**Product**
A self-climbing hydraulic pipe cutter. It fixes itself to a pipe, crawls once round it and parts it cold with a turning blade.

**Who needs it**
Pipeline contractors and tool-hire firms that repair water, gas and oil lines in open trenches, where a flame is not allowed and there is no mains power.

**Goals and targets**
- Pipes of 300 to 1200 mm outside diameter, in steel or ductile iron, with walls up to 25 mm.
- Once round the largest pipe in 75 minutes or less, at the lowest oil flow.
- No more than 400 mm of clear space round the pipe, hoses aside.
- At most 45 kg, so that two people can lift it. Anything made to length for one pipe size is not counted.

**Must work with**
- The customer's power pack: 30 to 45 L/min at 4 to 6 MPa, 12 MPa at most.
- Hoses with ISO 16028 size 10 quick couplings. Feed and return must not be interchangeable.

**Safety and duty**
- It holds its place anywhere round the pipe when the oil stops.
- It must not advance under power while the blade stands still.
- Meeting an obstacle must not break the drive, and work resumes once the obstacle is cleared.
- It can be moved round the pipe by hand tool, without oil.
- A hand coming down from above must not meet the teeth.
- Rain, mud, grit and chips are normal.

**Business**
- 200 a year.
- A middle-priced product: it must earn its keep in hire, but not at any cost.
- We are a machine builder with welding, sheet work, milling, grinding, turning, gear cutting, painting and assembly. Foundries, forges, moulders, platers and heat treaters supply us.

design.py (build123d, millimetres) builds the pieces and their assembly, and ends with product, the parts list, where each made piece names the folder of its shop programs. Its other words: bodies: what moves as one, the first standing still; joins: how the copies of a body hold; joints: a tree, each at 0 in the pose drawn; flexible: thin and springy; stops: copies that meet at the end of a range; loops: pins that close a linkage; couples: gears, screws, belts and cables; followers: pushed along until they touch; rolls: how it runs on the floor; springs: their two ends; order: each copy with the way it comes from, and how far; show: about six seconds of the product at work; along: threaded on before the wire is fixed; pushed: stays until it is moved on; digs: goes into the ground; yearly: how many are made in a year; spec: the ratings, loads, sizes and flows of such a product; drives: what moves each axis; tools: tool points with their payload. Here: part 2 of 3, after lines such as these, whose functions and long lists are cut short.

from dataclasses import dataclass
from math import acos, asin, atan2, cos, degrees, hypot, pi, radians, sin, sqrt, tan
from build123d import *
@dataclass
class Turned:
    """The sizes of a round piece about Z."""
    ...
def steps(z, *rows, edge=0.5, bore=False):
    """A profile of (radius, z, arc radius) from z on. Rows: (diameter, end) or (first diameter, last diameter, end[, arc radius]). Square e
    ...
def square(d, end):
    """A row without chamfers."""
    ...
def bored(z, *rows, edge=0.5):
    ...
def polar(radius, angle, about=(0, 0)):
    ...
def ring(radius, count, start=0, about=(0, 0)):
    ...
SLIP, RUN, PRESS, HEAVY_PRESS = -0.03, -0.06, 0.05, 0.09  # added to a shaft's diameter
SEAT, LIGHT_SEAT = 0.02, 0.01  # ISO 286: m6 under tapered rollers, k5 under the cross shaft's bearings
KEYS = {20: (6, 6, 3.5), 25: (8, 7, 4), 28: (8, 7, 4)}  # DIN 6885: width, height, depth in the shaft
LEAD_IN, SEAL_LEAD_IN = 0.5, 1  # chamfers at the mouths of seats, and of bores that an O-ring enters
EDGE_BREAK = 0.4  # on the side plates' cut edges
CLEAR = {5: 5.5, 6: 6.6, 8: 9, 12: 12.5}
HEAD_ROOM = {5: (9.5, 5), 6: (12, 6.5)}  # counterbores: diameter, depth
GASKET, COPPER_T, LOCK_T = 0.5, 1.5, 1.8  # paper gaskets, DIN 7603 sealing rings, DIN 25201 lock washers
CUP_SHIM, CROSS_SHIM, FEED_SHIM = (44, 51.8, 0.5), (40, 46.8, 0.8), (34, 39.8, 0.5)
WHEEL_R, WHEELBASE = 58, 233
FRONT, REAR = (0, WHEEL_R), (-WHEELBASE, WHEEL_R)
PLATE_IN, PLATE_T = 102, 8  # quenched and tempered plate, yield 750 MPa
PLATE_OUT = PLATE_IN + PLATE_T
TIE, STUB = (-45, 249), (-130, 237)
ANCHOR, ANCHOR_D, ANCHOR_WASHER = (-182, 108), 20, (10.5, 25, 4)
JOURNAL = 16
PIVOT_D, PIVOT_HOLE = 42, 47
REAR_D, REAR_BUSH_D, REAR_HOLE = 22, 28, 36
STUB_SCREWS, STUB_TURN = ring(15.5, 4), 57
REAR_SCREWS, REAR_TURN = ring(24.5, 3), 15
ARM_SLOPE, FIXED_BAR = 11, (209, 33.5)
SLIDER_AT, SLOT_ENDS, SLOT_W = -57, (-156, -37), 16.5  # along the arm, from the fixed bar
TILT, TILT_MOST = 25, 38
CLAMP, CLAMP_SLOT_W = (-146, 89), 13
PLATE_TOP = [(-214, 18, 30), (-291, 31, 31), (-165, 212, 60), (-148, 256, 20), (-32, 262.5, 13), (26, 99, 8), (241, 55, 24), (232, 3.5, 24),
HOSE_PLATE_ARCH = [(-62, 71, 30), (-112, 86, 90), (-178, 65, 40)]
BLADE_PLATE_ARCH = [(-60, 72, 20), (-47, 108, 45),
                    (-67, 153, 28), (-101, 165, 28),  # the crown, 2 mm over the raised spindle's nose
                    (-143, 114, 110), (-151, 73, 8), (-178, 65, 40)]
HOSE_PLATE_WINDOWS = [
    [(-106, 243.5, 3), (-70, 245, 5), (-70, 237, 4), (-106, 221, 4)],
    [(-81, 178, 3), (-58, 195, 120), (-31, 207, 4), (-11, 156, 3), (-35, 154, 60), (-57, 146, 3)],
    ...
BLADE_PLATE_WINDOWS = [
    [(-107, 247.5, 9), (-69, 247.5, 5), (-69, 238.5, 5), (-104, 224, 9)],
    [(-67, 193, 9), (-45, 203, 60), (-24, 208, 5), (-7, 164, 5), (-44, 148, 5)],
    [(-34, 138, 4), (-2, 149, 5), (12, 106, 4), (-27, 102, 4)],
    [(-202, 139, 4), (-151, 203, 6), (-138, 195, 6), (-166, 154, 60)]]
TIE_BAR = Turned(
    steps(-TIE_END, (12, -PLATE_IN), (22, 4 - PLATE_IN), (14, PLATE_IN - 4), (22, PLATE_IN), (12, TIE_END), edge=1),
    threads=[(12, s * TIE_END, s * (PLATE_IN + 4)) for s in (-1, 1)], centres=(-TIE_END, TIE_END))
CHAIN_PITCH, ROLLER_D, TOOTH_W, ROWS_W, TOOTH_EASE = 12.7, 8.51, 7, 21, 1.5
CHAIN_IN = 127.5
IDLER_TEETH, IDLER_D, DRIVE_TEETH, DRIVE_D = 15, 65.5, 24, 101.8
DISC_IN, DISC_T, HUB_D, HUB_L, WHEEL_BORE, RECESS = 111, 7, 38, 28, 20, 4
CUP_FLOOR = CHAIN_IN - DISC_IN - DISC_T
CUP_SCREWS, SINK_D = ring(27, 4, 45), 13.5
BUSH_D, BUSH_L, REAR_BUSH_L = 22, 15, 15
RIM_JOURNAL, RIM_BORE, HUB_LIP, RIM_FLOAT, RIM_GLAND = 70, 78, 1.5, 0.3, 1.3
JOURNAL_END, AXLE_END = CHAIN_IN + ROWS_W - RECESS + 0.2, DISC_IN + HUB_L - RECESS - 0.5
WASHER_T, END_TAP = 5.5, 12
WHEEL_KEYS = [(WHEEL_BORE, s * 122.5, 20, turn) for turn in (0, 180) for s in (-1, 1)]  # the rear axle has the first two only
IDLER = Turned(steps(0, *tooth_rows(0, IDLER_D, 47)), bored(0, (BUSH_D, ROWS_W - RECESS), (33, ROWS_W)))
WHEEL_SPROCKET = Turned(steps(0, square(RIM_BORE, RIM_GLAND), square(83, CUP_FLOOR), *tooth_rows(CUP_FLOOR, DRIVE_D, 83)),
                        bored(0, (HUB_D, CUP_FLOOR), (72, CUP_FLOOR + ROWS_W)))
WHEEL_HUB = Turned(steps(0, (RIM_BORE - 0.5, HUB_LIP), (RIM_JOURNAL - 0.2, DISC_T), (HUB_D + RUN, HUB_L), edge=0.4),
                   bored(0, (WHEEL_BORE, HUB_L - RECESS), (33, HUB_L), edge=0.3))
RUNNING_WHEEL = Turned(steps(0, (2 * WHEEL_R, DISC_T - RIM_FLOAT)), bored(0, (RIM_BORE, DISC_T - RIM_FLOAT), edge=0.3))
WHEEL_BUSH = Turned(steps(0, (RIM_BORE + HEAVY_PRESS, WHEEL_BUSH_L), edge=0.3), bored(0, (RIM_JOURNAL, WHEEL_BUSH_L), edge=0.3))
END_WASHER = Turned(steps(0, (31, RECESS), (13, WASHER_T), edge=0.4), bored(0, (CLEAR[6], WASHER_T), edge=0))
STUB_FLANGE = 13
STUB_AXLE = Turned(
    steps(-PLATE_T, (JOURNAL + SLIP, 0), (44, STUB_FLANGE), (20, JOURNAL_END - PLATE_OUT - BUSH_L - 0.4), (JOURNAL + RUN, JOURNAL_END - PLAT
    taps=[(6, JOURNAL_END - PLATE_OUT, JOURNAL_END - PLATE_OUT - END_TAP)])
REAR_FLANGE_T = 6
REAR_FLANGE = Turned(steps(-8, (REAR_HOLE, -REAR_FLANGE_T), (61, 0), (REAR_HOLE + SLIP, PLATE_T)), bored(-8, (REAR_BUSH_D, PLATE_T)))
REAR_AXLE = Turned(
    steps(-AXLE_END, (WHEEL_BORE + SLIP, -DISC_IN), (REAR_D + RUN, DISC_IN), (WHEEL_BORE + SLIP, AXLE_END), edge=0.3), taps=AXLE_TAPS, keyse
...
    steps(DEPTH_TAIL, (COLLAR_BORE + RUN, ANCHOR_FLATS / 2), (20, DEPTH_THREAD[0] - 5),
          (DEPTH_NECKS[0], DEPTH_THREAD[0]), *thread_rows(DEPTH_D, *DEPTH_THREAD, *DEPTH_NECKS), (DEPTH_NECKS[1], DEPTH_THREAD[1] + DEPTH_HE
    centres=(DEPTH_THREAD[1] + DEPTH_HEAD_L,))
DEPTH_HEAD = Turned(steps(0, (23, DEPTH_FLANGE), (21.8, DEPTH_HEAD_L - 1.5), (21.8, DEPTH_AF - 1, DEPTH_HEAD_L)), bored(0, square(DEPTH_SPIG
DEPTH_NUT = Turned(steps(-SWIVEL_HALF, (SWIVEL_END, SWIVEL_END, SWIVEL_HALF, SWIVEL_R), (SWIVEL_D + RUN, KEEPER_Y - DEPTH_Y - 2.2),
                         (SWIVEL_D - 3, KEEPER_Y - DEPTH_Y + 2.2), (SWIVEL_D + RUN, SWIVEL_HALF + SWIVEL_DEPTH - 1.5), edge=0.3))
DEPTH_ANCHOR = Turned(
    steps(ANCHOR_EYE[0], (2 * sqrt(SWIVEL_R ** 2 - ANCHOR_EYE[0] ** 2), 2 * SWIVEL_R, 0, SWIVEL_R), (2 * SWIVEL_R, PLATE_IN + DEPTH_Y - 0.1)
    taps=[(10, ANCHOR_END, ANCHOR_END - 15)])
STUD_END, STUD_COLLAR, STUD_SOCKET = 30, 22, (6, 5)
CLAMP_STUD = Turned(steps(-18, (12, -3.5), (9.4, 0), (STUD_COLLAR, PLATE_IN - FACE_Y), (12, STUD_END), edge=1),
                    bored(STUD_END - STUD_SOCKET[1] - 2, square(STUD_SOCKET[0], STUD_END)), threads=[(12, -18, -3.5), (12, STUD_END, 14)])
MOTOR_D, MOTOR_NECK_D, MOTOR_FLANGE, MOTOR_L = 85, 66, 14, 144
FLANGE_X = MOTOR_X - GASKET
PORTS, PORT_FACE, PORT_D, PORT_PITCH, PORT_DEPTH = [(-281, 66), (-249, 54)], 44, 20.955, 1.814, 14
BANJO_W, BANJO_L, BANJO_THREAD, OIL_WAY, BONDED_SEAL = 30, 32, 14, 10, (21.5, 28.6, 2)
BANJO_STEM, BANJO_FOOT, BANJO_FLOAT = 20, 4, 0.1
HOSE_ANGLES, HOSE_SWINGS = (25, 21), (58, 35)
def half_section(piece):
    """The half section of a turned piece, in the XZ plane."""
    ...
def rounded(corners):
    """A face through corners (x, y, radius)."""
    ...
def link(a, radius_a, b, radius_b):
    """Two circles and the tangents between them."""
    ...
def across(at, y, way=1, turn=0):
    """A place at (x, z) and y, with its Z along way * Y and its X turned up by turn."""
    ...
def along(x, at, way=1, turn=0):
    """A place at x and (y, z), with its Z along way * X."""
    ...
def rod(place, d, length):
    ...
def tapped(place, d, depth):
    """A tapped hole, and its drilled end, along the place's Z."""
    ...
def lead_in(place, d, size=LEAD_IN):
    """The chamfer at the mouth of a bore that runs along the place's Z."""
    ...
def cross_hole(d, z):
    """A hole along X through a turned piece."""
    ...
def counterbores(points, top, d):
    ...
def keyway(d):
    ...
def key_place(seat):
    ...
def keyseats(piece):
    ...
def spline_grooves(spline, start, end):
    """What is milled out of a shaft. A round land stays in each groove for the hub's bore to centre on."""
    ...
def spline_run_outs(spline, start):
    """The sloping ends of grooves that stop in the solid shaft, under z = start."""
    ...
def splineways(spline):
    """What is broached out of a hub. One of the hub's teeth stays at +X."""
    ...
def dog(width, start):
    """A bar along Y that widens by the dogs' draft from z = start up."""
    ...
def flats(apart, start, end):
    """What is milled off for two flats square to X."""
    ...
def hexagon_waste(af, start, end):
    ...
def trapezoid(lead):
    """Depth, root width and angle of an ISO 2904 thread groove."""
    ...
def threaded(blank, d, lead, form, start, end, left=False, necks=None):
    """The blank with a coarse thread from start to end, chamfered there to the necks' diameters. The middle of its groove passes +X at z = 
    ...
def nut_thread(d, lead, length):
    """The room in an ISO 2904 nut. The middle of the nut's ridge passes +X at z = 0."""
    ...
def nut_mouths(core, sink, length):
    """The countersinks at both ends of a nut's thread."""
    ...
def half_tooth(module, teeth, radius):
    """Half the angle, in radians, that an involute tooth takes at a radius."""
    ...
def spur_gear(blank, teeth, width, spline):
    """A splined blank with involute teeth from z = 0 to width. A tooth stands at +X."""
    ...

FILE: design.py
def worm_flank(pair, side, z, height):
    """A point on a flank of a worm wheel's gap at +X, as the worm generates it: in the section at z, at a height above the root."""
    def on_worm(x):
        half = WORM_LEAD / 4 + BACKLASH / 2 - (hypot(FEED_Z - x, z) - pair.worm_d / 2) * tan(radians(PRESSURE))
        return side * half + pair.hand * MODULE / 2 * atan2(z, FEED_Z - x)

    rolling, root = MODULE * pair.teeth / 2, FEED_Z - sqrt((pair.worm_d / 2 + 1.25 * MODULE) ** 2 - z ** 2)
    low, high, x, contact = root, root + height, root, 0
    while high - low > 1e-7:
        x = (low + high) / 2
        contact = (rolling - x) * 0.002 / (on_worm(x + 0.001) - on_worm(x - 0.001))
        low, high = (x, high) if hypot(x, contact) < root + height else (low, x)
    return Vector(*polar(root + height, degrees(atan2(contact, x) - (contact - on_worm(x)) / rolling)), z)


def worm_profile(pair, side, z):
    return Edge.make_spline([worm_flank(pair, side, z, 2.6 * MODULE * k / 6) for k in range(7)], parameters=list(range(7)))


def worm_gaps(pair):
    sections = []
    for k in range(-3, 4):
        left, right = (worm_profile(pair, side, k * (pair.face + 1) / 6) for side in (1, -1))
        sections.append(Wire([left, Edge.make_line(left @ 1, right @ 1), right, Edge.make_line(right @ 0, left @ 0)]))
    gap = Solid.make_loft(sections)
    return [Rot(0, 0, 360 * (k + 0.5) / pair.teeth) * gap for k in range(pair.teeth)]


def bevel_flank(teeth, height):
    """The point, at the large end, on the +Y flank of a bevel gear's gap at +X."""
    a = cone_angle(teeth)
    d, z = on_cone(teeth, CONE_L, height)
    return Vector(*polar(d / 2, degrees(pi / teeth - half_tooth(BEVEL_M, teeth / cos(a), d / 2 / cos(a)) / cos(a))), z)


def bevel_gaps(teeth):
    a = cone_angle(teeth)
    way = Vector(sin(a), 0, -cos(a))
    flank = [bevel_flank(teeth, h * BEVEL_M) for h in (-1.25, -0.95, -0.65, -0.35, 0, 0.4, 0.8, 1.15)]
    sections = []
    for distance in (0.5 * CONE_L, 1.05 * CONE_L):
        left = [p * (distance / p.dot(way)) for p in flank]
        right = [Vector(p.X, -p.Y, p.Z) for p in reversed(left)]
        sections.append(Wire([Edge.make_spline(left), Edge.make_line(left[-1], right[0]), Edge.make_spline(right), Edge.make_line(right[-1], left[0])]))
    gap = Solid.make_loft(sections, ruled=True)
    return [Rot(0, 0, 360 * (k + 0.5) / teeth) * gap for k in range(teeth)]


def sprocket_gap(teeth):
    """One side of the ISO 606 gap at +X: its bottom, the end of the roller's seat, and the middle and end of the flank."""
    centre, seat, flank = (CHAIN_PITCH / 2 / sin(pi / teeth), 0), 0.51 * ROLLER_D, 0.12 * ROLLER_D * (teeth + 2)
    way = 120 + 45 / teeth
    about = polar(seat + flank, way, centre)
    return [polar(seat, 180, centre), *(polar(flank, way + 180 + degrees(run / flank), about) for run in (0, 3.5, 7))]


def sprocket_gaps(teeth, start):
    bottom, *side = sprocket_gap(teeth)
    other = [(x, -y) for x, y in side]
    with BuildPart() as part:
        with BuildSketch(Plane.XY.offset(start)):
            with BuildLine():
                ThreePointArc(other[0], bottom, side[0])
                ThreePointArc(*side)
                ThreePointArc(*other)
                Polyline(side[-1], (side[-1][0] + 3, 0), other[-1])
            make_face()
        extrude(amount=ROWS_W)
    return [Rot(0, 0, 360 * k / teeth) * part.part for k in range(teeth)]


def case_plan(inset=0, ridge=CASE_Y):
    """The gearbox seen from above the lid."""
    near, far = CASE_Y - CASE_W / 2 + inset, CASE_Y + CASE_W / 2 - inset
    end = [(END_R - inset, near, CORNER_R - inset), (CROWN_R - inset, ridge, 300), (END_R - inset, far, CORNER_R - inset)]
    return rounded(end + [(SPINDLE_X - x, y, r) for x, y, r in reversed(end)])


def case_body(inset=0, top=CASE_TOP, ridge=CASE_Y):
    """Upright walls over a belly that curves round the axle and the spindle."""
    plan = case_plan(inset, ridge)
    front, rear = plan.split(Plane.YZ, Keep.TOP), plan.split(Plane.YZ.offset(SPINDLE_X), Keep.BOTTOM)
    with BuildPart() as part:
        extrude(plan, top, dir=(0, 0, 1))
        revolve(front, Axis.Y, 90)
        extrude(front.rotate(Axis.Y, 90), -SPINDLE_X, dir=(-1, 0, 0))
        revolve(rear, Axis((SPINDLE_X, 0, 0), (0, -1, 0)), 90)
    return part.part


def boss(place, radius, height):
    """A cast boss with 1.5 degrees of draft."""
    return place * Solid.make_cone(radius, radius - height * tan(radians(1.5)), height)


def long_boss(place, a, radius_a, b, radius_b, height):
    lean = height * tan(radians(1.5))
    with BuildPart() as part:
        loft([link(a, radius_a, b, radius_b), Pos(0, 0, height) * link(a, radius_a - lean, b, radius_b - lean)], ruled=True)
    return place * part.part


# ---- Frame
def on_arm(distance):
    return polar(distance, -ARM_SLOPE, FIXED_BAR)


def turned_by(points, turn, about):
    return [polar(hypot(x, y), degrees(atan2(y, x)) + turn, about) for x, y in points]


PLATE_BORES = [(FRONT, PIVOT_HOLE), (REAR, REAR_HOLE), (STUB, JOURNAL)]
BLADE_PLATE_BORES = [*PLATE_BORES, (ANCHOR, ANCHOR_D)]
PLATE_TAPS = [(turned_by(STUB_SCREWS, STUB_TURN, STUB), 5), (turned_by(REAR_SCREWS, REAR_TURN, REAR), 6)]


def plate_blank(arch, windows):
    with BuildSketch() as sketch:
        add(rounded(PLATE_TOP + arch))
        add([rounded(window) for window in windows], mode=Mode.SUBTRACT)
        lowest = degrees(atan2(CLAMP[1], CLAMP[0]))
        SlotArc(Edge.make_three_point_arc(*(polar(hypot(*CLAMP), lowest - TILT_MOST * f, FRONT) for f in (0, 0.5, 1))), CLAMP_SLOT_W, mode=Mode.SUBTRACT)
        add(link(on_arm(SLOT_ENDS[0] + SLOT_W / 2), SLOT_W / 2, on_arm(SLOT_ENDS[1] - SLOT_W / 2), SLOT_W / 2), mode=Mode.SUBTRACT)
        with Locations(TIE, FIXED_BAR):
            Circle(CLEAR[12] / 2, mode=Mode.SUBTRACT)
    return sketch.sketch


def side_plate(arch, windows, bores):
    with BuildPart() as part:
        extrude(plate_blank(arch, windows), PLATE_T)
        under, *_, over = part.edges().group_by(Axis.Z)
        chamfer([edge for edge in under + over if not edge.is_closed], EDGE_BREAK)
        add([rod(Pos(*at), d, PLATE_T) for at, d in bores], mode=Mode.SUBTRACT)
        add([lead_in(Pos(*at) * mouth, d) for at, d in bores for mouth in (up(0), up(PLATE_T, -1))], mode=Mode.SUBTRACT)
        add([rod(Pos(*at), d, PLATE_T) for points, d in PLATE_TAPS for at in points], mode=Mode.SUBTRACT)
    return part.part


def make_blade_side_plate():
    return side_plate(BLADE_PLATE_ARCH, BLADE_PLATE_WINDOWS, BLADE_PLATE_BORES)


def make_hose_side_plate():
    return side_plate(HOSE_PLATE_ARCH, HOSE_PLATE_WINDOWS, PLATE_BORES)


def turned(piece, *cuts):
    """A turned piece, less its keyseats and splines and the holes, flats or teeth that are given."""
    with BuildPart() as part:
        revolve(half_section(piece), Axis.Z)
        for cut in (*keyseats(piece), *(spline_grooves(*spline) for spline in piece.splines), *cuts):
            add(cut, mode=Mode.SUBTRACT)
    return part.part


def make_tie_bar():
    return turned(TIE_BAR)


def make_stub_axle():
    return turned(STUB_AXLE, counterbores(STUB_SCREWS, STUB_FLANGE, 5))


def make_rear_flange():
    return turned(REAR_FLANGE, [rod(Pos(*at, -REAR_FLANGE_T), CLEAR[6], REAR_FLANGE_T) for at in REAR_SCREWS])


def make_pivot_bush():
    return turned(PIVOT_BUSH)


# ---- Wheels and sprockets
def make_rear_axle():
    return turned(REAR_AXLE)


def make_running_wheel():
    return turned(RUNNING_WHEEL)


def make_wheel_bush():
    return turned(WHEEL_BUSH)


def make_wheel_hub():
    with BuildPart() as part:
        revolve(half_section(WHEEL_HUB), Axis.Z)
        with PolarLocations(0, 2):
            add(keyway(WHEEL_BORE), mode=Mode.SUBTRACT)
        with Locations(Rot(180, 0, 0)), Locations(*CUP_SCREWS):
            CounterSinkHole(CLEAR[6] / 2, SINK_D / 2, counter_sink_angle=90)
    return part.part


def make_wheel_sprocket():
    return turned(WHEEL_SPROCKET, sprocket_gaps(DRIVE_TEETH, CUP_FLOOR), [rod(Pos(*at), 6, CUP_FLOOR) for at in CUP_SCREWS])


def make_idler_sprocket():
    return turned(IDLER, sprocket_gaps(IDLER_TEETH, 0))


def make_end_washer():
    return turned(END_WASHER)


# ---- Tensioner
STOP_SEAT = across((0, STOP_Z), STOP_DEPTH - TENSION_D / 2, -1)


def make_fixed_bar():
    rims = [rod(along(BOSS_FLATS / 2, (0, s * SCREW_Y), -1), *NUT_RIM) for s in (-1, 1)]
    return turned(FIXED, flats(BOSS_FLATS, -PLATE_IN, PLATE_IN), [cross_hole(NUT_SEAT, s * SCREW_Y) for s in (-1, 1)], rims)


def make_tension_nut():
    mouths = nut_mouths(TENSION_D - TENSION_LEAD, TENSION_SINK, BOSS_FLATS)
    return turned(Turned(TENSION_NUT.outside), mouths, nut_thread(TENSION_D, TENSION_LEAD, BOSS_FLATS))


def make_sliding_bar():
    with BuildPart() as part:
        add(turned(SLIDING, flats(BOSS_FLATS, -PLATE_IN, PLATE_IN), [cross_hole(TENSION_D + 1, s * SCREW_Y) for s in (-1, 1)]))
        seats = [along(-BOSS_FLATS / 2, (0, s * SCREW_Y)) for s in (-1, 1)]
        add([rod(seat, *PULL_SEAT) for seat in seats], mode=Mode.SUBTRACT)
        add([lead_in(seat, PULL_SEAT[0]) for seat in seats], mode=Mode.SUBTRACT)
        with BuildSketch(Plane.XY.offset(TONGUE_Y[0]), Plane.XY.offset(-TONGUE_Y[1])):
            Circle(TONGUE[0])
            SlotOverall(*TONGUE, mode=Mode.SUBTRACT)
        extrude(amount=TONGUE_Y[1] - TONGUE_Y[0], mode=Mode.SUBTRACT)
    return part.part


def make_tension_screw():
    blank = turned(TENSION_SCREW, hexagon_waste(TENSION_AF, *TENSION_HEX), cross_hole(COLLAR_PIN[0], TAIL + COLLAR_L / 2))
    with BuildPart() as part:
        add(threaded(blank, TENSION_D, TENSION_LEAD, trapezoid(TENSION_LEAD), *TENSION_THREAD, necks=TENSION_NECKS))
        add(rod(STOP_SEAT, STOP_PIN[0], STOP_PIN[1]), mode=Mode.SUBTRACT)
    return part.part


def make_head_washer():
    return turned(HEAD_WASHER)


def make_pull_collar():
    return turned(PULL_COLLAR, cross_hole(COLLAR_PIN[0], COLLAR_L / 2))


def make_pull_ring():
    return turned(PULL_RING)


# ---- Gearbox
def housing_outside(stock=0, ridge=CASE_Y):
    """The casting's outer shape, with stock on the faces that are machined."""
    near, far = CASE_Y - CASE_W / 2 + CORNER_R, CASE_Y + CASE_W / 2 - CORNER_R
    with BuildPart() as part:
        add(case_body(top=CASE_TOP + stock, ridge=ridge))
        add(long_boss(across((0, 0), near, -1), SPINDLE_AT, BOSS_R, CROSS_AT, CROSS_BOSS_R, FACE_Y + stock + near))
        fillet(part.edges(Select.NEW), BLEND_R)
        add(boss(across((0, 0), near, -1), BOSS_R, FACE_Y + stock + near))
        fillet(part.edges(Select.NEW), BLEND_R)
        add([boss(across(at, far), BOSS_R, FACE_Y + stock - far) for at in ((0, 0), SPINDLE_AT)])
        fillet(part.edges(Select.NEW), BLEND_R / 2)
        add(boss(across(CROSS_AT, far), FILLER_R, FACE_Y + stock - far))
        add([boss(across(CLAMP, y, way), 12.5, FACE_Y + stock - way * y) for y, way in ((near, -1), (far, 1))])
        with BuildSketch(Plane.YZ.offset(MOTOR_X - stock)), Locations((MOTOR_Y, MOTOR_Z)):
            RectangleRounded(NECK, NECK, NECK_R)
        extrude(amount=SPINDLE_X - END_R + 2 - MOTOR_X + stock)
        fillet(part.edges(Select.NEW), BLEND_R / 2)
        extrude(across((0, 0), MOTOR_Y - NECK / 2 + 2, -1) * link(NUT_AT, EAR_R, (SPINDLE_X - END_R + 4, NUT_AT[1] - 6), EAR_R + 6),
                MOTOR_Y - NECK / 2 + 2 - EAR_Y)
        revolve(along(FRONT_X, (FEED_Y, FEED_Z)) * half_section(Turned(steps(-20, (76, -12), (76, 64, -1, -14), (64, stock), edge=0))),
                Axis((0, FEED_Y, FEED_Z), (1, 0, 0)))
    return part.part


def pillar():
    """The cross wall that carries the feed shaft's inner bearing."""
    edge = FEED_Y - PILLAR_R
    outline = [(PILLAR_FOOT, -CROWN_R, 0), (FACE_Y, -CROWN_R, 0), (FACE_Y, CASE_TOP, 0), (edge + 1, FEED_Z + 18, PILLAR_R)]
    with BuildPart() as part:
        extrude(Plane.YZ.offset(PILLAR_X[0]) * rounded(outline), PILLAR_X[1] - PILLAR_X[0])
    return part.part

def web():
    """The wall that carries the needle bearing. The spur gears slide past under its arch."""
    rear, side = SPINDLE_X - CROWN_R, CASE_Y - CASE_W / 2 + WALL
    heel, toe = WEB_X[0] - 2 * WEB_BLEND, WEB_X[1] + 2 * WEB_BLEND
    plan = [(rear, WEB_Y[0], 0), (WEB_X[0], WEB_Y[0], WEB_BLEND), (WEB_X[0], side, WEB_BLEND),
            (heel, side, 0), (heel, side - WALL, 0), (toe, side - WALL, 0), (toe, side, 0),
            (WEB_X[1], side, WEB_BLEND), (WEB_X[1], WEB_Y[1], 3 * WEB_BLEND), (rear, WEB_Y[1], 0)]
    with BuildPart() as part:
        extrude(Pos(0, 0, WEB_FOOT) * rounded(plan), CASE_TOP - RIM_H / 2 - WEB_FOOT)
        add(rod(across(CROSS_AT, WEB_Y[1]), WEB_BOSS[0], WEB_BOSS[1] - WEB_Y[1]))
        add(rod(across(SPINDLE_AT, -FACE_Y), WEB_ARCH, FACE_Y), mode=Mode.SUBTRACT)
    return part.part


def housing_room(top=CASE_TOP):
    """The cored room, round its rim, bosses and bearing walls."""
    with BuildPart() as part:
        add(case_body(WALL, CASE_TOP - RIM_H))
        add(pillar(), mode=Mode.SUBTRACT)
        fillet([edge for edge in part.edges(Select.NEW) if edge.center().Z < CASE_TOP - RIM_H - 1], PILLAR_BLEND)
        for z, root, tip in RIBS:
            extrude(Pos(0, 0, z) * rounded([(*root, 0), (*tip, 0), (tip[0], FACE_Y, 0), (root[0], FACE_Y, 0)]), RIB_T, mode=Mode.SUBTRACT)
            roots = part.edges(Select.NEW)
            fillet(roots if z < FEED_Z else roots.group_by(Axis.Z)[-1], BLEND_R)  # the bearing passes close under the upper rib
        extrude(Pos(0, 0, CASE_TOP - RIM_H) * case_plan(RIM_W), top - CASE_TOP + RIM_H, dir=(0, 0, 1))
        for x, y in LID_SCREWS:
            wall = (x + (x - LID_X) / 10, y + (y - CASE_Y) / 8)
            extrude(Pos(0, 0, CASE_TOP - 18) * link((x, y), 7.5, wall, 11), 60, mode=Mode.SUBTRACT)
        add([rod(across(CLAMP, s * (FACE_Y - 30), s), 24, 30) for s in (-1, 1)], mode=Mode.SUBTRACT)
        add([rod(across(at, SIDE_CONE_Y + 3), 61, 20) for at in ((0, 0), SPINDLE_AT)], mode=Mode.SUBTRACT)
        add([rod(across((x + a, b), SIDE_CONE_Y + 3), 13, 20) for x in (0, SPINDLE_X) for a, b in COVER_SCREWS], mode=Mode.SUBTRACT)
        add(along(FEED_CONE_X + 2, (FEED_Y, FEED_Z)) * turned(Turned(steps(0, (49, 62, 7), (62, 22), edge=0))), mode=Mode.SUBTRACT)
        add(rod(across(CROSS_AT, FACE_Y - FILLER_L), 2 * FILLER_R, 20), mode=Mode.SUBTRACT)
        extrude(across((0, 0), WEB_Y[0] - 1, -1) * link(SPINDLE_AT, 38.5, CROSS_AT, 31.5), 25)
        add(across(CROSS_AT, WEB_Y[1]) * turned(Turned(steps(0, (80, 89, 6), (89, 12), (89, 76, 19), edge=0))))  # round the bevel wheel
        add(web(), mode=Mode.SUBTRACT)
        add(along(PILLAR_X[1], (FEED_Y, FEED_Z), -1) * Solid.make_cone(FEED_BORE / 2 + 2, FEED_BORE / 2 - 2, 4))  # a cast lead-in to the inner seat
    return part.part


def make_housing():
    feed = (FEED_Y, FEED_Z)
    with BuildPart() as part:
        add(housing_outside())
        add(housing_room(), mode=Mode.SUBTRACT)
        seats = [(across((0, 0), -FACE_Y), SIDE_BORE, FACE_Y), (across((0, 0), FACE_Y, -1), SIDE_BORE, FACE_Y),
                 (across(SPINDLE_AT, -FACE_Y), SPINDLE_BORE, 20), (across(SPINDLE_AT, FACE_Y, -1), SIDE_BORE, FACE_Y),
                 (across(CROSS_AT, -FACE_Y), CROSS_BORE, CROSS_SEAT), (across(CROSS_AT, WEB_Y[0]), NEEDLE_SEAT, NEEDLE_Y + NEEDLE_W - WEB_Y[0]),
                 (along(MOTOR_X, (MOTOR_Y, MOTOR_Z)), PILOT_D, 47), (across(NUT_AT, EAR_Y), SWIVEL_D, SWIVEL_DEPTH)]
        add(Pos(MOTOR_X - 20, MOTOR_Y - NECK / 2 - 0.5, 0) * Solid.make_box(20, NECK, CASE_TOP), mode=Mode.SUBTRACT)
        add([rod(*seat) for seat in seats] + [rod(along(INNER_CUP_X, feed), FEED_BORE, FRONT_X - INNER_CUP_X)], mode=Mode.SUBTRACT)
        add([rod(across(CROSS_AT, -FACE_Y), CROSS_BORE - 5, 20), rod(across(CROSS_AT, WEB_Y[0]), NEEDLE_BORE - 5, 25),
             rod(along(PILLAR_X[0], feed), FEED_CAGE[0], 10)], mode=Mode.SUBTRACT)
        add([lead_in(mouth, d) for mouth, d, _ in seats] + [lead_in(along(FRONT_X, feed, -1), FEED_BORE, SEAL_LEAD_IN)], mode=Mode.SUBTRACT)
        add([rod(Pos(*at, CASE_TOP - DOWEL_DEPTH), DOWEL_D, DOWEL_DEPTH) for at in LID_DOWELS], mode=Mode.SUBTRACT)
        holes = [(Pos(*at, CASE_TOP) * Rot(180, 0, 0), 6) for at in LID_SCREWS]
        holes += [(across((x + a, b), s * FACE_Y, -s), 5) for x, s in ((0, -1), (0, 1), (SPINDLE_X, 1)) for a, b in COVER_SCREWS]
        holes += [(across((SPINDLE_X + a, b), -FACE_Y), 5) for a, b in GEAR_COVER_SCREWS]
        holes += [(across(CLAMP, s * FACE_Y, -s), 12) for s in (-1, 1)]
        holes += [(along(FRONT_X, (FEED_Y + a, FEED_Z + b), -1), 5) for a, b in FRONT_SCREWS]
        holes += [(along(MOTOR_X, (MOTOR_Y + a, MOTOR_Z + b)), 8) for a, b in MOTOR_SCREWS]
        for cuts in zip(*(tapped(place, d, TAP_DEPTH[d]) for place, d in holes)):
            add(cuts, mode=Mode.SUBTRACT)
        add([rod(across(CROSS_AT, FACE_Y, -1), 16, FILLER_L), rod(Pos(NUT_AT[0], KEEPER_Y, NUT_AT[1]), 4, 20)], mode=Mode.SUBTRACT)
    return part.part


def arc_slot(radius, half_angle, width, about=(0, 0)):
    with BuildSketch() as sketch:
        SlotArc(Edge.make_three_point_arc(*(polar(radius, s * half_angle, about) for s in (-1, 0, 1))), width)
    return sketch.sketch


def lid_casting(stock=0):
    lean = tan(radians(1.5))
    with BuildPart() as part:
        loft([Pos(0, 0, -stock) * case_plan(-stock * lean), Pos(0, 0, LID_T) * case_plan(LID_T * lean)], ruled=True)
        fillet(part.edges().group_by(Axis.Z)[-1], 2.5)
        add(boss(Pos(*LEVER_AT, LID_T), LEVER_BOSS_D / 2, PAD_H + stock))
        loft([Pos(0, 0, LID_T + z) * arc_slot(LEVER_L, PAD_ARC, PAD_W - z / 2, LEVER_AT) for z in (0, PAD_H + stock)], ruled=True)
        top = part.faces().filter_by_position(Axis.Z, LID_T - 0.01, LID_T + 0.01).sort_by(SortBy.AREA)[-1]
        fillet([edge for wire in top.inner_wires() for edge in wire.edges()], 2)
        add([boss(Pos(*polar(LEVER_L, s * LUG_ANGLE, LEVER_AT), LID_T), LUG_D / 2, LUG_H) for s in (-1, 1)])
        fillet(part.edges().group_by(Axis.Z)[-1], 1.5)
    return part.part


def make_lid():
    with BuildPart() as part:
        add(lid_casting())
        add(counterbores(LID_SCREWS, LID_T, 6), mode=Mode.SUBTRACT)
        add(rod(Pos(*LEVER_AT), LEVER_SEAT, LID_T + PAD_H), mode=Mode.SUBTRACT)
        add([rod(Pos(*at), DOWEL_D + 0.1, DOWEL_DEPTH) for at in LID_DOWELS], mode=Mode.SUBTRACT)
        add([rod(Pos(*at, LID_T + PAD_H - INDEX_DEPTH), INDEX_D, INDEX_DEPTH) for at in INDEX_HOLES], mode=Mode.SUBTRACT)
        add([rod(Pos(*at, LID_T - RIVET_L), RIVET_D, RIVET_L) for at in LID_RIVETS], mode=Mode.SUBTRACT)
        add([lead_in(Pos(*LEVER_AT), LEVER_SEAT), *(lead_in(Pos(*at), DOWEL_D + 0.1) for at in LID_DOWELS),
             *(lead_in(Pos(*at) * up(LID_T + PAD_H, -1), INDEX_D, INDEX_SINK) for at in INDEX_HOLES)], mode=Mode.SUBTRACT)
    return part.part


def flat_piece(face, thickness, holes, d):
    with BuildPart() as part:
        with BuildSketch():
            add(face)
            with Locations(*holes):
                Circle(d / 2, mode=Mode.SUBTRACT)
        extrude(amount=thickness)
    return part.part


def disc(d, at=(0, 0)):
    return Pos(*at) * Face(Wire.make_circle(d / 2))


def make_lid_gasket():
    face = case_plan(0.3) - (case_plan(RIM_W) - [disc(14, at) for at in LID_SCREWS]) - [disc(DOWEL_D + 0.4, at) for at in LID_DOWELS]
    return flat_piece(face, GASKET, LID_SCREWS, CLEAR[6])


def make_cover_gasket():
    return flat_piece(disc(76) - disc(SIDE_BORE + 0.6), GASKET, COVER_SCREWS, CLEAR[5])


def make_front_gasket():
    return flat_piece(disc(62) - disc(FEED_BORE + 0.6), GASKET, FRONT_SCREWS, CLEAR[5])


def make_motor_gasket():
    corners = [(*at, NECK_R) for at in ring((NECK - 1) / sqrt(2), 4, 45)]
    return flat_piece(rounded(corners) - disc(PILOT_D + 0.6), GASKET, MOTOR_SCREWS, CLEAR[8])


def gear_cover_blank():
    """Notched for the clamp stud."""
    return (link((0, 0), GEAR_COVER_R[0], (0, MOTOR_Z), GEAR_COVER_R[1]) - disc(STUD_COLLAR + 2, (CLAMP[0] - SPINDLE_X, CLAMP[1]))).face()


def make_gear_gasket():
    return flat_piece(gear_cover_blank() - disc(SPINDLE_BORE + 0.6) - disc(CROSS_BORE + 0.6, (0, MOTOR_Z)), GASKET, GEAR_COVER_SCREWS, CLEAR[5])


def make_gear_cover():
    with BuildPart() as part:
        extrude(gear_cover_blank(), COVER_T)
        Hole(NOSE_D / 2)
        add(counterbores(GEAR_COVER_SCREWS, COVER_T, 5), mode=Mode.SUBTRACT)
        add(lead_in(Pos(), NOSE_D), mode=Mode.SUBTRACT)
    return part.part


def make_spindle_nose():
    return turned(NOSE, *zip(*(tapped(Pos(*at, NOSE_L) * Rot(180, 0, 0), 5, NOSE_TAP) for at in NOSE_SCREWS)))


def make_axle_cover():
    return turned(AXLE_COVER, counterbores(COVER_SCREWS, COVER_T, 5))


def make_spindle_cover():
    return turned(SPINDLE_COVER, counterbores(COVER_SCREWS, COVER_T, 5))


def make_front_cover():
    return turned(FRONT_COVER, counterbores(FRONT_SCREWS, COVER_T, 5))


# ---- Gears and shafts
WORM_FORM = (WORM_DEPTH, WORM_ROOT_W, 2 * PRESSURE)


def make_bevel_pinion():
    return turned(BEVEL_PINION, bevel_gaps(BEVEL_TEETH[0]), keyway(25))


def make_bevel_wheel():
    return turned(BEVEL_WHEEL, splineways(BEVEL_SPLINE), bevel_gaps(BEVEL_TEETH[1]))


def make_spur_pinion():
    return spur_gear(SPUR_PINION, SPUR_TEETH[0], PINION_W, PINION_SPLINE)


def make_spur_wheel():
    return spur_gear(SPUR_WHEEL, SPUR_TEETH[1], SPUR_W, SPINDLE_SPLINE)


def make_cross_shaft():
    return turned(CROSS_SHAFT, spline_run_outs(BEVEL_SPLINE, BEVEL_SPLINE_Y))


def make_cross_spacer():
    return turned(CROSS_SPACER)


def with_worm(blank, pair, middle):
    with BuildPart() as part:
        add(Pos(0, 0, middle) * threaded(Pos(0, 0, -middle) * blank, pair.tip_d, WORM_LEAD, WORM_FORM, -pair.worm_l / 2, pair.worm_l / 2, pair.hand < 0, pair.necks))
    return part.part


def make_spindle():
    return with_worm(turned(SPINDLE), FEED_PAIR, FEED_Y)


def make_feed_wheel():
    slot = dog(DOG_GAP, DOG_FACE - DOG_H)
    return turned(FEED_WHEEL, slot, Rot(0, 0, 90) * slot, worm_gaps(FEED_PAIR))


def make_clutch_hub():
    return turned(CLUTCH_HUB)


def make_slip_cone():
    return turned(SLIP_CONE, cross_hole(CONE_PIN[0], CONE_PIN_X))


def make_slip_nut():
    return turned(SLIP_NUT, hexagon_waste(SLIP_AF, 0, SLIP_NUT_T), rod(along(0, (0, SLIP_NUT_T / 2)), 3, SLIP_AF))


def make_thrust_ring():
    return turned(THRUST_RING)


def make_clutch_sleeve():
    return turned(SLEEVE, rod(Pos(0, 0, -DOG_H), CLUTCH_D + 2, DOG_H) - dog(DOG_W, -DOG_H), splineways(CLUTCH_SPLINE))


def make_feed_shaft():
    return with_worm(turned(FEED_SHAFT, cross_hole(CONE_PIN[0], CONE_PIN_X), hexagon_waste(HAND_AF, *HAND_HEX)), TRAVEL_PAIR, 0)


def make_axle_wheel():
    return turned(AXLE_WHEEL, keyway(28), Rot(0, 0, 180) * keyway(28), worm_gaps(TRAVEL_PAIR))


def make_axle_spacer():
    return turned(AXLE_SPACER)


def make_drive_axle():
    return turned(DRIVE_AXLE)


# ---- Clutch lever
def lever_plan():
    with BuildSketch() as sketch:
        Circle(LEVER_HUB[0] / 2)
        Polygon((0, -LEVER_ARM[0] / 2), (LEVER_L, -LEVER_ARM[1] / 2), (LEVER_L, LEVER_ARM[1] / 2), (0, LEVER_ARM[0] / 2), align=None)
        with Locations((LEVER_L, 0)):
            Circle(LEVER_EYE[0] / 2)
        fillet(sketch.vertices().filter_by_position(Axis.X, 1, LEVER_L - 1), 6)
    return sketch.sketch


def make_clutch_lever():
    with BuildPart() as part:
        extrude(Pos(0, 0, LEVER_ARM[2]) * lever_plan(), LEVER_ARM[3] - LEVER_ARM[2])
        add([rod(Pos(0, 0), *LEVER_HUB), rod(Pos(LEVER_L, 0), *LEVER_EYE)])
        extrude(Pos(0, 0, LEVER_ARM[3]) * link(*LEVER_FLUTE), -FLUTE_DEPTH, mode=Mode.SUBTRACT)
        with Locations((0, 0), (LEVER_L, 0)):
            Hole(LEVER_BORE / 2)
        add(rod(across((0, LEVER_PIN[1]), -20), LEVER_PIN[0], 40), mode=Mode.SUBTRACT)
        add(rod(across((LEVER_L, GRIP_SCREW_Z), 0, -1), 3, 20), mode=Mode.SUBTRACT)
    return part.part


def make_lever_bush():
    return turned(LEVER_BUSH)


def make_lever_shaft():
    return turned(LEVER_SHAFT, cross_hole(LEVER_PIN[0], LEVER_Z + LEVER_PIN[1]), cross_hole(PIN_D, CRANK_Z + CRANK_T / 2).rotate(Axis.Z, 90))


def crank_blank():
    return link((0, 0), CRANK_HUB_D / 2, (CRANK_R, 0), SHIFT_PIN_D + 1)


def make_shift_crank():
    with BuildPart() as part:
        extrude(crank_blank(), CRANK_T)
        Hole(CRANK_BORE / 2)
        with Locations((CRANK_R, 0)):
            Hole(SHIFT_PIN_D / 2)
        add(cross_hole(PIN_D, CRANK_T / 2).rotate(Axis.Z, 90), mode=Mode.SUBTRACT)
    return part.part


def make_plunger_barrel():
    return turned(BARREL)


def make_index_plunger():
    return turned(PLUNGER, cross_hole(KNOB_PIN[0], BARREL_L + KNOB_PIN[1]))


def make_plunger_knob():
    return turned(KNOB, cross_hole(*KNOB_PIN))


SPRING_D, SPRING_WIRE, SPRING_L = 9, 0.8, SPRING_SEATS[1] - SPRING_SEATS[0]


def make_plunger_spring():
    return make_tube(SPRING_D - 2 * SPRING_WIRE, SPRING_D, SPRING_L)


def make_rating_plate():
    return flat_piece(Face.make_rect(*RATING_SIZE), RATING_T, RATING_RIVETS, RIVET_D + 0.3)


def make_lever_label():
    return flat_piece(arc_slot(LABEL_R, LABEL_ARC, LABEL_W), LABEL_T, LABEL_RIVETS, RIVET_D + 0.3)


# ---- Depth screw and clamps
def make_depth_screw():
    blank = turned(DEPTH_SCREW, cross_hole(COLLAR_PIN[0], DEPTH_TAIL + COLLAR_L / 2), cross_hole(DEPTH_PIN[0], DEPTH_THREAD[1] + DEPTH_PIN[1]))
    return threaded(blank, DEPTH_D, DEPTH_LEAD, trapezoid(DEPTH_LEAD), *DEPTH_THREAD, necks=DEPTH_NECKS)


def make_depth_head():
    return turned(DEPTH_HEAD, hexagon_waste(DEPTH_AF, DEPTH_FLANGE, DEPTH_HEAD_L), cross_hole(*DEPTH_PIN))


def make_depth_nut():
    mouths = [along(0, (0, 0)) * mouth for mouth in nut_mouths(DEPTH_D - DEPTH_LEAD, DEPTH_SINK, NUT_FLATS)]
    return turned(DEPTH_NUT, flats(NUT_FLATS, -SWIVEL_R, SWIVEL_R), mouths, along(0, (0, 0)) * nut_thread(DEPTH_D, DEPTH_LEAD, NUT_FLATS))


def make_depth_anchor():
    return turned(DEPTH_ANCHOR, flats(ANCHOR_FLATS, *ANCHOR_EYE), cross_hole(COLLAR_BORE, 0))


def make_clamp_stud():
    return turned(CLAMP_STUD, hexagon(STUD_SOCKET[0] + 0.05, STUD_END - STUD_SOCKET[1], STUD_END))


# ---- Blade collars and guard
def drive_holes(play, length):
    return [rod(Pos(*at), DRIVE_PIN[0] + play, length) for at in DRIVE_PINS]


def make_inner_collar():
    spanner = [Rot(0, 0, 90) * flat for flat in flats(DRIVE_FLATS, 0, DRIVE_FLANGE[1])]
    return turned(INNER_COLLAR, splineways(COLLAR_SPLINE), drive_holes(0, DRIVE_FLANGE[1]), spanner)

def make_blade_ring():
    return turned(BLADE_RING, drive_holes(RING_PLAY, RING_L))


def make_outer_collar():
    return turned(OUTER_COLLAR)


def make_arbor_nut():
    return turned(ARBOR_NUT, hexagon_waste(ARBOR_AF, *ARBOR_HEX))


def rolled_strip(radius, thickness, arc, start, width):
    """A strip rolled about Z, with its middle at +Y, and the arrow plate's two rivet holes."""
    with BuildPart() as part:
        with BuildSketch(Plane.XZ.rotated((0, 0, 90 - arc / 2))), Locations((radius, start)):
            Rectangle(thickness, width, align=Align.MIN)
        revolve(axis=Axis.Z, revolution_arc=arc)
        add([Rot(0, 0, a) * rod(across((0, ARROW_Z), 0), ARROW_RIVET_D + 0.2, 2 * radius) for a in ARROW_RIVETS], mode=Mode.SUBTRACT)
    return part.part


def make_guard_band():
    return rolled_strip(GUARD_R, GUARD_T, GUARD_ARC, 0, GUARD_W)


def make_arrow_plate():
    return rolled_strip(GUARD_R + GUARD_T, LABEL_T, ARROW_ARC, ARROW_Z - ARROW_W / 2, ARROW_W)


def make_guard_plate():
    first, last = GUARD_PLATE_ARC
    spread = degrees(acos(GUARD_HUB_R / GUARD_R))
    with BuildSketch() as sketch:
        with BuildLine():
            rim = CenterArc((0, 0), GUARD_R, first, last - first)
            hub = CenterArc((0, 0), GUARD_HUB_R, last + spread, 360 - (last - first) - 2 * spread)
            Line(rim @ 1, hub @ 0)
            Line(hub @ 1, rim @ 0)
        make_face()
        Circle(NOSE_BORE / 2, mode=Mode.SUBTRACT)
    return flat_piece(sketch.sketch, GUARD_PLATE_T, NOSE_SCREWS, CLEAR[5])


# ---- Bought parts
def make_tube(bore, outside, length):
    return turned(Turned(steps(0, (outside, length), edge=0), bored(0, (bore, length), edge=0)))


def make_bush(bore, outside, length):
    return turned(Turned(steps(0, (outside, length), edge=0.3), bored(0, (bore, length), edge=0.3)))


def make_pin(d, length):
    """A coiled pin, a little larger than its hole."""
    return turned(Turned(steps(0, (d + PRESS, length), edge=d / 10), bored(0, (d / 2, length), edge=0)))


def make_dowel(d, length):
    return turned(Turned(steps(0, (d, length), edge=d / 10)))


def make_shift_pin():
    """Its grooved half grips in the crank."""
    return turned(Turned(steps(0, (SHIFT_PIN_D, 8), (SHIFT_PIN_D + PRESS, 16), edge=0.6)))


def make_key(shaft, length):
    with BuildPart() as part:
        with BuildSketch():
            SlotOverall(length, KEYS[shaft][0])
        extrude(amount=KEYS[shaft][1])
    return part.part


def hexagon(af, start, end):
    with BuildPart() as part:
        with BuildSketch(Plane.XY.offset(start)):
            RegularPolygon(af / 2, 6, major_radius=False)
        extrude(amount=end - start)
    return part.part


def make_cap_screw(d, length):
    head, af = {5: (8.5, 4), 6: (10, 5), 8: (13, 6)}[d]
    return turned(Turned(steps(-length, (d - 1.2, d, 0.6 - length), (d, 0), (head, 0.9 * d), (head, 0.9 * head, d), edge=0)), hexagon(af, 0.45 * d, d))


def make_cup_screw():
    return turned(Turned(steps(-16, (4.8, 6, -15.4), (6, -3.72), (6, 13.44, 0), edge=0)), hexagon(4, -2.6, 0))


def make_anchor_screw():
    return turned(Turned(steps(-16, (8.8, 10, -15.4), (10, 0), (17.5, 0.8), (17.5, 8, 5.5, 8), edge=0)), hexagon(6, 2.2, 5.5))


def make_set_screw(d, length):
    return turned(Turned(steps(-length, (d - 1, d, 0.5 - length), (d, 0), edge=0)), hexagon(d / 2, -0.39 * length, 0))


def make_flange_nut():
    outside = steps(0, (26, 1.8), (26, 20.6, 3), (20.6, 11), (20.6, 17.5, 12), edge=0)
    return turned(Turned(outside, bored(0, (12, 12), edge=0)), hexagon_waste(18, 3, 12))


def make_drive_rivet():
    return turned(Turned(steps(-RIVET_L, (RIVET_D, 0), (3.8, 1, 1.2, 2.5), edge=0.2)))


def make_arrow_rivet():
    grip = GUARD_T + LABEL_T + 0.05
    return turned(Turned(steps(-grip - 1.8, (0.6, 5.2, -grip, 3), (ARROW_RIVET_D, 0), (5.2, 0.6, 1.8, 3), edge=0)))


def make_circlip():
    with BuildPart() as part:
        with BuildSketch():
            with Locations((-0.7, 0)):
                Circle(CLIP_D / 2 + 2.3)
            with Locations(*(polar(CLIP_D / 2 + 2.2, s * 16) for s in (-1, 1))):
                Circle(2.3)
                Circle(1, mode=Mode.SUBTRACT)
            Circle(CLIP_D / 2, mode=Mode.SUBTRACT)
            Rectangle(CLIP_D, 3.5, align=(Align.MIN, Align.CENTER), mode=Mode.SUBTRACT)
        extrude(amount=CLIP_T)
    return part.part


def make_disc_spring():
    """As fitted: its rim lies on z = 0."""
    bore, outside, t = DISC_SPRING
    with BuildPart() as part:
        with BuildSketch(Plane.XZ):
            Polygon((outside / 2, 0), (outside / 2, t), (bore / 2, DISC_FITTED), (bore / 2, DISC_FITTED - t), align=None)
        revolve(axis=Axis.Z)
    return part.part


def make_o_ring(outside):
    with BuildPart() as part:
        Torus((outside - CORD) / 2, CORD / 2)
    return part.part


def make_lip_seal(shaft, outside):
    return turned(Turned(steps(0, (outside, SEAL_W)), bored(0, (shaft + 3, shaft - 0.4, 2), (shaft - 0.4, 2.5), (shaft - 0.4, shaft + 2, 5), (shaft + 2, SEAL_W), edge=0)))


def raceway(name):
    """Diameters of a tapered bearing's cup, at its back and its front."""
    bore, outside, _, _, cup = BEARINGS[name]
    return outside - 4 - 0.45 * cup, outside - 4


def make_bearing_cup(name):
    _, outside, _, _, cup = BEARINGS[name]
    return turned(Turned(steps(0, (outside, cup)), bored(0, (*raceway(name), cup))))


def make_bearing_cone(name):
    """The inner ring with its rollers."""
    bore, _, width, cone, cup = BEARINGS[name]
    small, large = (d - 0.06 for d in raceway(name))
    return turned(Turned(steps(width - cone, (bore + 6, 2), (small + 0.9, large, cup), (bore + 10, width), edge=0.3), bored(width - cone, (bore, width))))


def make_filler_plug():
    return turned(Turned(steps(-12, (16, 0), (21, 3), edge=0.4)), hexagon(8, -4.5, 3))


def make_blade():
    tip, step = BLADE_D / 2, 360 / BLADE_TEETH
    with BuildPart() as part:
        gullet = [(tip - 0.4, 0, 0), (tip - 8, -0.6, 1.6), (tip - 7, 2.6, 2), (tip - 2.2, 4.6, 0)]
        extrude(Pos(0, 0, (BLADE_T - BLADE_RIM_T) / 2) * rounded([(*polar(r, a + k * step), c) for k in range(BLADE_TEETH) for r, a, c in gullet]), BLADE_RIM_T)
        add(rod(Pos(0, 0), BLADE_HUB_D, BLADE_T))
        with BuildSketch(Plane.XY.offset((BLADE_T - KERF) / 2)), PolarLocations(0, BLADE_TEETH):
            Polygon((tip, 0.3), (tip - 5.5, -0.2), (tip - 5.3, -2.2), (tip - 0.4, -1.9), align=None)
        extrude(amount=KERF)
        Hole(ARBOR_D / 2)
        add(drive_holes(0.1, BLADE_T), mode=Mode.SUBTRACT)
    return part.part


SHAFT_SHOULDER, SHAFT_END = SPINDLE_X + PINION_BACK - FLANGE_X, SPINDLE_X + PINION_FRONT - 0.5 - FLANGE_X
MOTOR_SHAFT = Turned(steps(-100, (30 + RUN, SHAFT_SHOULDER), (25 + SLIP, SHAFT_END)), taps=[(6, SHAFT_END, SHAFT_END - END_TAP)],
                     keyseats=[(25, SHAFT_END - 1 - LONG_KEY / 2, LONG_KEY, 0)])
PORT_PLACES = [across((MOTOR_Z - z, x - FLANGE_X), PORT_FACE, -1) for x, z in PORTS]


def make_motor_body():
    def seam(z):
        return [(MOTOR_D, z - 0.5), (MOTOR_D, MOTOR_D - 1, z), (MOTOR_D - 1, MOTOR_D, z + 0.5)]
    barrel = steps(-MOTOR_L, *seam(-134), *seam(-113), (MOTOR_D, -83), (MOTOR_D, MOTOR_NECK_D + 3, -75), (MOTOR_NECK_D + 3, MOTOR_NECK_D, -71, -6),
                   (MOTOR_NECK_D, -40), (MOTOR_NECK_D, 76, -MOTOR_FLANGE, -90), (PILOT_D + SLIP, 6), edge=1)
    with BuildPart() as part:
        revolve(half_section(Turned(barrel)), Axis.Z)
        with BuildSketch():
            RectangleRounded(NECK, NECK, NECK_R)
            with Locations(*MOTOR_SCREWS):
                Circle(CLEAR[8] / 2, mode=Mode.SUBTRACT)
        flange = extrude(amount=-MOTOR_FLANGE, mode=Mode.PRIVATE)
        add(flange.chamfer(0.6, None, flange.faces().sort_by(Axis.Z)[-1].outer_wire().edges()))
        with BuildSketch(Plane.XZ), Locations((0, -77)):
            RectangleRounded(46, 64, 8)
        extrude(amount=-PORT_FACE)
        bolt = turned(Turned(steps(-8, (12.5, 14.9, -7), (14.9, -1.5), (16, 0), edge=0)), hexagon_waste(13, -8, -1.5))
        add([Pos(*at, -MOTOR_L) * bolt for at in ring(33.5, 7, 13)])
        add(rod(Pos(0, 0, -100.1), 30, 110), mode=Mode.SUBTRACT)
        add(rod(Pos(0, 0, -98), 44, 42), mode=Mode.SUBTRACT)
        add([rod(place, PORT_D, PORT_DEPTH + 2) for place in PORT_PLACES], mode=Mode.SUBTRACT)
        add([rod(place, OIL_WAY, 32) for place in PORT_PLACES], mode=Mode.SUBTRACT)
    return part.part


def make_motor_shaft():
    return turned(MOTOR_SHAFT)


def make_banjo():
    """The swivel's turning body."""
    neck = turned(Turned(steps(8, (15, BANJO_L - 6), (15, 21, BANJO_L - 3), (BONDED_SEAL[1], BANJO_L), (PORT_D, BANJO_L + BANJO_THREAD))))
    with BuildPart() as part:
        revolve(half_section(Turned(steps(BANJO_FOOT + BANJO_FLOAT, (28, 7), (28, 28, BANJO_W - 7, 16), (28, BANJO_W - BANJO_FLOAT)))), Axis.Z)
        add(along(0, (0, BANJO_W / 2)) * neck)
        Hole(BANJO_STEM / 2)
        add(rod(Pos(0, 0, 10), BANJO_STEM + 5, BANJO_W - 20), mode=Mode.SUBTRACT)
        add(rod(along(0, (0, BANJO_W / 2)), OIL_WAY, 60), mode=Mode.SUBTRACT)
    return part.part


def make_banjo_bolt():
    """The swivel's fixed stem."""
    end, seat = -BANJO_W - PORT_DEPTH, BONDED_SEAL[2] - BANJO_W
    outside = steps(end, (PORT_D, seat), (BONDED_SEAL[1], BANJO_FOOT - BANJO_W), (BANJO_STEM + RUN, 0), (27.5, 9), (27.5, 23.5, 10.5))
    return turned(Turned(outside, bored(end, (OIL_WAY + 1, -4), edge=0)), hexagon_waste(24, 1.5, 10.5), cross_hole(OIL_WAY, -BANJO_W / 2))


def make_coupling_plug():
    outside = steps(0, (27, 31, 2), (31, 28), (31, 26, 30), (26, 42), (26, 20, 46), (20, 56), (20, 17, 58), (17, 61), (17, 20, 63), (20, 72))
    return turned(Turned(outside, bored(0, square(PORT_D, 14), (OIL_WAY, 72))), hexagon_waste(27.02, 0, 30))


def make_coupling_socket():
    """Its sleeve has two knurled bands, and the notch of the safety lock."""
    outside = steps(0, (27, 31, 2), (31, 24), (31, 26, 26), (27, 37), (32, 45), (32, 30, 47), (30, 57), (30, 32, 59), (32, 72))
    knurl = [Pos(*at, z) * Solid.make_cylinder(0.6, length) for z, length in ((38, 6), (60, 11)) for at in ring(16.2, 36, 5)]
    notch = Pos(-17, -1.5, 36) * Solid.make_box(3, 3, 4)
    return turned(Turned(outside, bored(0, square(PORT_D, 14), (OIL_WAY, 48), (20.5, 72))), hexagon_waste(27.02, 0, 26), notch, knurl)


# ---- Places
SIDES = (-1, 1)  # blade side, hose side
GEARBOX = Pos(0, 0, WHEEL_R) * Rot(0, TILT, 0)
ARM = Pos(FIXED_BAR[0], 0, FIXED_BAR[1]) * Rot(0, ARM_SLOPE, 0)
AXLE, SAW, CROSS = (GEARBOX * across(at, 0, 1, 90) for at in ((0, 0), SPINDLE_AT, CROSS_AT))
IDLE_AXLE = across(REAR, 0, 1, 50)
FEED = GEARBOX * along(0, (FEED_Y, FEED_Z))
MOTOR = GEARBOX * along(FLANGE_X, (MOTOR_Y, MOTOR_Z))
ROTOR = MOTOR * Rot(0, 0, -90)
BANJOS = [GEARBOX * across(at, MOTOR_Y + PORT_FACE, 1, -90 - angle) for at, angle in zip(PORTS, HOSE_ANGLES)]
SHOULDERS = [place * along(BANJO_L, (0, BANJO_W / 2)) for place in BANJOS]
LID = GEARBOX * Pos(0, 0, LID_Z)
LEVER = LID * Pos(*LEVER_AT) * Rot(0, 0, LEVER_SWING)
GRIP = LEVER * Pos(LEVER_L, 0, LEVER_Z) * Rot(0, 0, 90)
CRANK = LEVER * Pos(0, 0, CRANK_Z) * Rot(0, 0, 90)
GEAR_COVER = GEARBOX * across(SPINDLE_AT, -COVER_Y, -1)
SIDE_COVERS = [GEARBOX * across(at, s * COVER_Y, s) for at, s in (((0, 0), -1), ((0, 0), 1), (SPINDLE_AT, 1))]
GUARD = GEAR_COVER * Pos(0, 0, NOSE_L)
BAND = GUARD * Rot(0, 0, GUARD_MIDDLE - 90)
STUBS = [across(STUB, s * PLATE_OUT, s, STUB_TURN) for s in SIDES]
FLANGES = [across(REAR, s * PLATE_IN, s, REAR_TURN) for s in SIDES]
IDLERS = [across(at, s * CHAIN_IN, s, turn) for at, turn in ((STUB, 14), (on_arm(SLIDER_AT), 14)) for s in SIDES]
TENSIONERS = [ARM * along(0, (s * SCREW_Y, 0), 1, 90) for s in SIDES]


def up(z, way=1):
    """A place on the Z axis, which faces along it or against it."""
    return Pos(0, 0, z) * Rot(90 - 90 * way, 0, 0)


def nut_reach(tilt):
    """From the depth screw's anchor to its nut."""
    x, z = turned_by([NUT_AT], -tilt, FRONT)[0]
    return x - ANCHOR[0], z - ANCHOR[1]


def pin_through(z, length):
    return along(-length / 2, (0, z))


WHEELS = [axle * up(s * DISC_IN, s) for axle in (AXLE, IDLE_AXLE) for s in SIDES]
WASHERS = [*(p * up(HUB_L - RECESS) for p in WHEELS), *(p * up(JOURNAL_END - CHAIN_IN) for p in IDLERS), CROSS * up(BEVEL_FRONT_Y), ROTOR * up(SHAFT_END + 0.5)]
NUT_REACH = hypot(*nut_reach(TILT))
DEPTH = Pos(ANCHOR[0], DEPTH_Y, ANCHOR[1]) * Rot(0, degrees(atan2(*nut_reach(TILT))), 0)
DEPTH_TURNED = DEPTH * Rot(0, 0, -90 - 360 * NUT_REACH / DEPTH_LEAD)
COLLARS = [*(p * up(TAIL) for p in TENSIONERS), DEPTH_TURNED * up(DEPTH_TAIL)]
TAPERS = {"30205": [AXLE * up(-SIDE_CUP_Y), AXLE * up(SIDE_CUP_Y, -1), SAW * up(SIDE_CUP_Y, -1)], "32007": [SAW * up(SPINDLE_CUP_Y)],
          "30203": [FEED * up(INNER_CUP_X), FEED * up(FEED_CUP_X, -1)]}

if __name__ == "__main__":
    def copies(shape, places):
        return [place * shape for place in places]

    def pattern(places, points, z):
        return [place * Pos(*at) * z for place in places for at in points]

    COVER_SEAT = up(COVER_T - HEAD_ROOM[5][1])
    assembly = Compound(children=[
        across((0, 0), -PLATE_IN, -1) * make_blade_side_plate(),  # Blade-side plate-1
        across((0, 0), PLATE_OUT, -1) * make_hose_side_plate(),  # Hose-side plate-1
        across(TIE, 0) * make_tie_bar(),  # Tie bar-1
        ARM * across((0, 0), 0) * make_fixed_bar(),  # Fixed bar-1
        *copies(make_flange_nut(), [across(at, s * PLATE_OUT, s, 20) for at in (TIE, FIXED_BAR) for s in SIDES]),  # Frame nut
        *copies(make_pivot_bush(), [across(FRONT, s * PLATE_IN, s) for s in SIDES]),  # Pivot bush
        *copies(make_stub_axle(), STUBS),  # Stub axle
        *copies(make_cap_screw(5, 18), pattern(STUBS, STUB_SCREWS, up(STUB_FLANGE - HEAD_ROOM[5][1]))),  # Stub screw
        *copies(make_rear_flange(), FLANGES),  # Rear flange
        *copies(make_bush(REAR_D, REAR_BUSH_D, REAR_BUSH_L), [p * up(PLATE_T + 0.7 - REAR_BUSH_L) for p in FLANGES]),  # Rear bush
        *copies(make_cap_screw(6, 12), pattern(FLANGES, REAR_SCREWS, up(-REAR_FLANGE_T, -1))),  # Flange screw
        IDLE_AXLE * make_rear_axle(),  # Rear axle-1
        *copies(make_wheel_hub(), WHEELS),  # Wheel hub
        *copies(make_running_wheel(), WHEELS),  # Running wheel
        *copies(make_wheel_bush(), [p * up(HUB_LIP) for p in WHEELS]),  # Wheel bush
        *copies(make_o_ring(RIM_BORE + 2 * CORD), [p * up(DISC_T + (RIM_GLAND - RIM_FLOAT) / 2) for p in WHEELS]),  # Wheel O-ring
        *copies(make_wheel_sprocket(), [p * up(DISC_T) for p in WHEELS]),  # Wheel sprocket
        *copies(make_cup_screw(), pattern(WHEELS, CUP_SCREWS, up(0.03, -1))),  # Sprocket screw
        *copies(make_key(WHEEL_BORE, WHEEL_KEYS[0][2]), [axle * key_place(seat) for axle in (AXLE, IDLE_AXLE) for seat in WHEEL_KEYS[:2]]
                + [AXLE * key_place(seat) for seat in WHEEL_KEYS[2:]]),  # Wheel key
        *copies(make_idler_sprocket(), IDLERS),  # Idler sprocket
        *copies(make_bush(JOURNAL, BUSH_D, BUSH_L), [p * up(ROWS_W - RECESS - BUSH_L) for p in IDLERS]),  # Idler bush
        *copies(make_end_washer(), WASHERS),  # End washer
        *copies(make_tube(6.5, 10.8, LOCK_T), [p * up(WASHER_T) for p in WASHERS]),  # Lock washer
        *copies(make_cap_screw(6, 16), [p * up(WASHER_T + LOCK_T) for p in WASHERS]),  # End screw
        ARM * across((SLIDER_AT, 0), 0) * make_sliding_bar(),  # Sliding bar-1
        *copies(make_tension_screw(), TENSIONERS),  # Tension screw
        *copies(make_tension_nut(), TENSIONERS),  # Tension nut
        *copies(make_head_washer(), [p * up(TENSION_HEX[0] - HEAD_WASHER_T) for p in TENSIONERS]),  # Head washer
        *copies(make_pull_collar(), COLLARS),  # Pull collar
        *copies(make_dowel(COLLAR_PIN[0] + SEAT, COLLAR_PIN[1]), [p * pin_through(COLLAR_L / 2, COLLAR_PIN[1]) for p in COLLARS]),  # Collar pin
        *copies(make_pull_ring(), [p * up(SLIDER_AT - BOSS_FLATS / 2) for p in TENSIONERS]),  # Pull ring
        *copies(make_pin(*STOP_PIN), [p * STOP_SEAT for p in TENSIONERS]),  # Stop pin
        GEARBOX * make_housing(),  # Housing-1
        *copies(make_cover_gasket(), [p * up(-GASKET) for p in SIDE_COVERS]),  # Cover gasket
        *copies(make_axle_cover(), SIDE_COVERS[:2]),  # Axle cover
        *copies(make_lip_seal(25, 35), SIDE_COVERS[:2]),  # Axle seal
        SIDE_COVERS[2] * make_spindle_cover(),  # Spindle cover-1
        GEAR_COVER * up(-GASKET) * make_gear_gasket(),  # Gear gasket-1
        GEAR_COVER * make_gear_cover(),  # Gear cover-1
        GEAR_COVER * make_spindle_nose(),  # Spindle nose-1
        GEAR_COVER * up(NOSE_SEAL) * make_lip_seal(35, 47),  # Spindle seal-1
        FEED * up(FRONT_X) * make_front_gasket(),  # Front gasket-1
        FEED * up(COVER_X) * make_front_cover(),  # Front cover-1
        FEED * up(COVER_X + FRONT_SEAL) * make_lip_seal(*FEED_SEAL),  # Feed seal-1
        FEED * up(FEED_CUP_X) * make_tube(*FEED_SHIM),  # Feed shim-1
        *copies(make_cap_screw(5, 12), pattern(SIDE_COVERS, COVER_SCREWS, COVER_SEAT) + pattern([FEED * up(COVER_X)], FRONT_SCREWS, COVER_SEAT)
                + pattern([GEAR_COVER], GEAR_COVER_SCREWS, COVER_SEAT)),  # Cover screw
        CROSS * up(FACE_Y) * make_tube(16.2, 20, COPPER_T),  # Filler washer-1
        CROSS * up(FACE_Y + COPPER_T) * make_filler_plug(),  # Filler plug-1
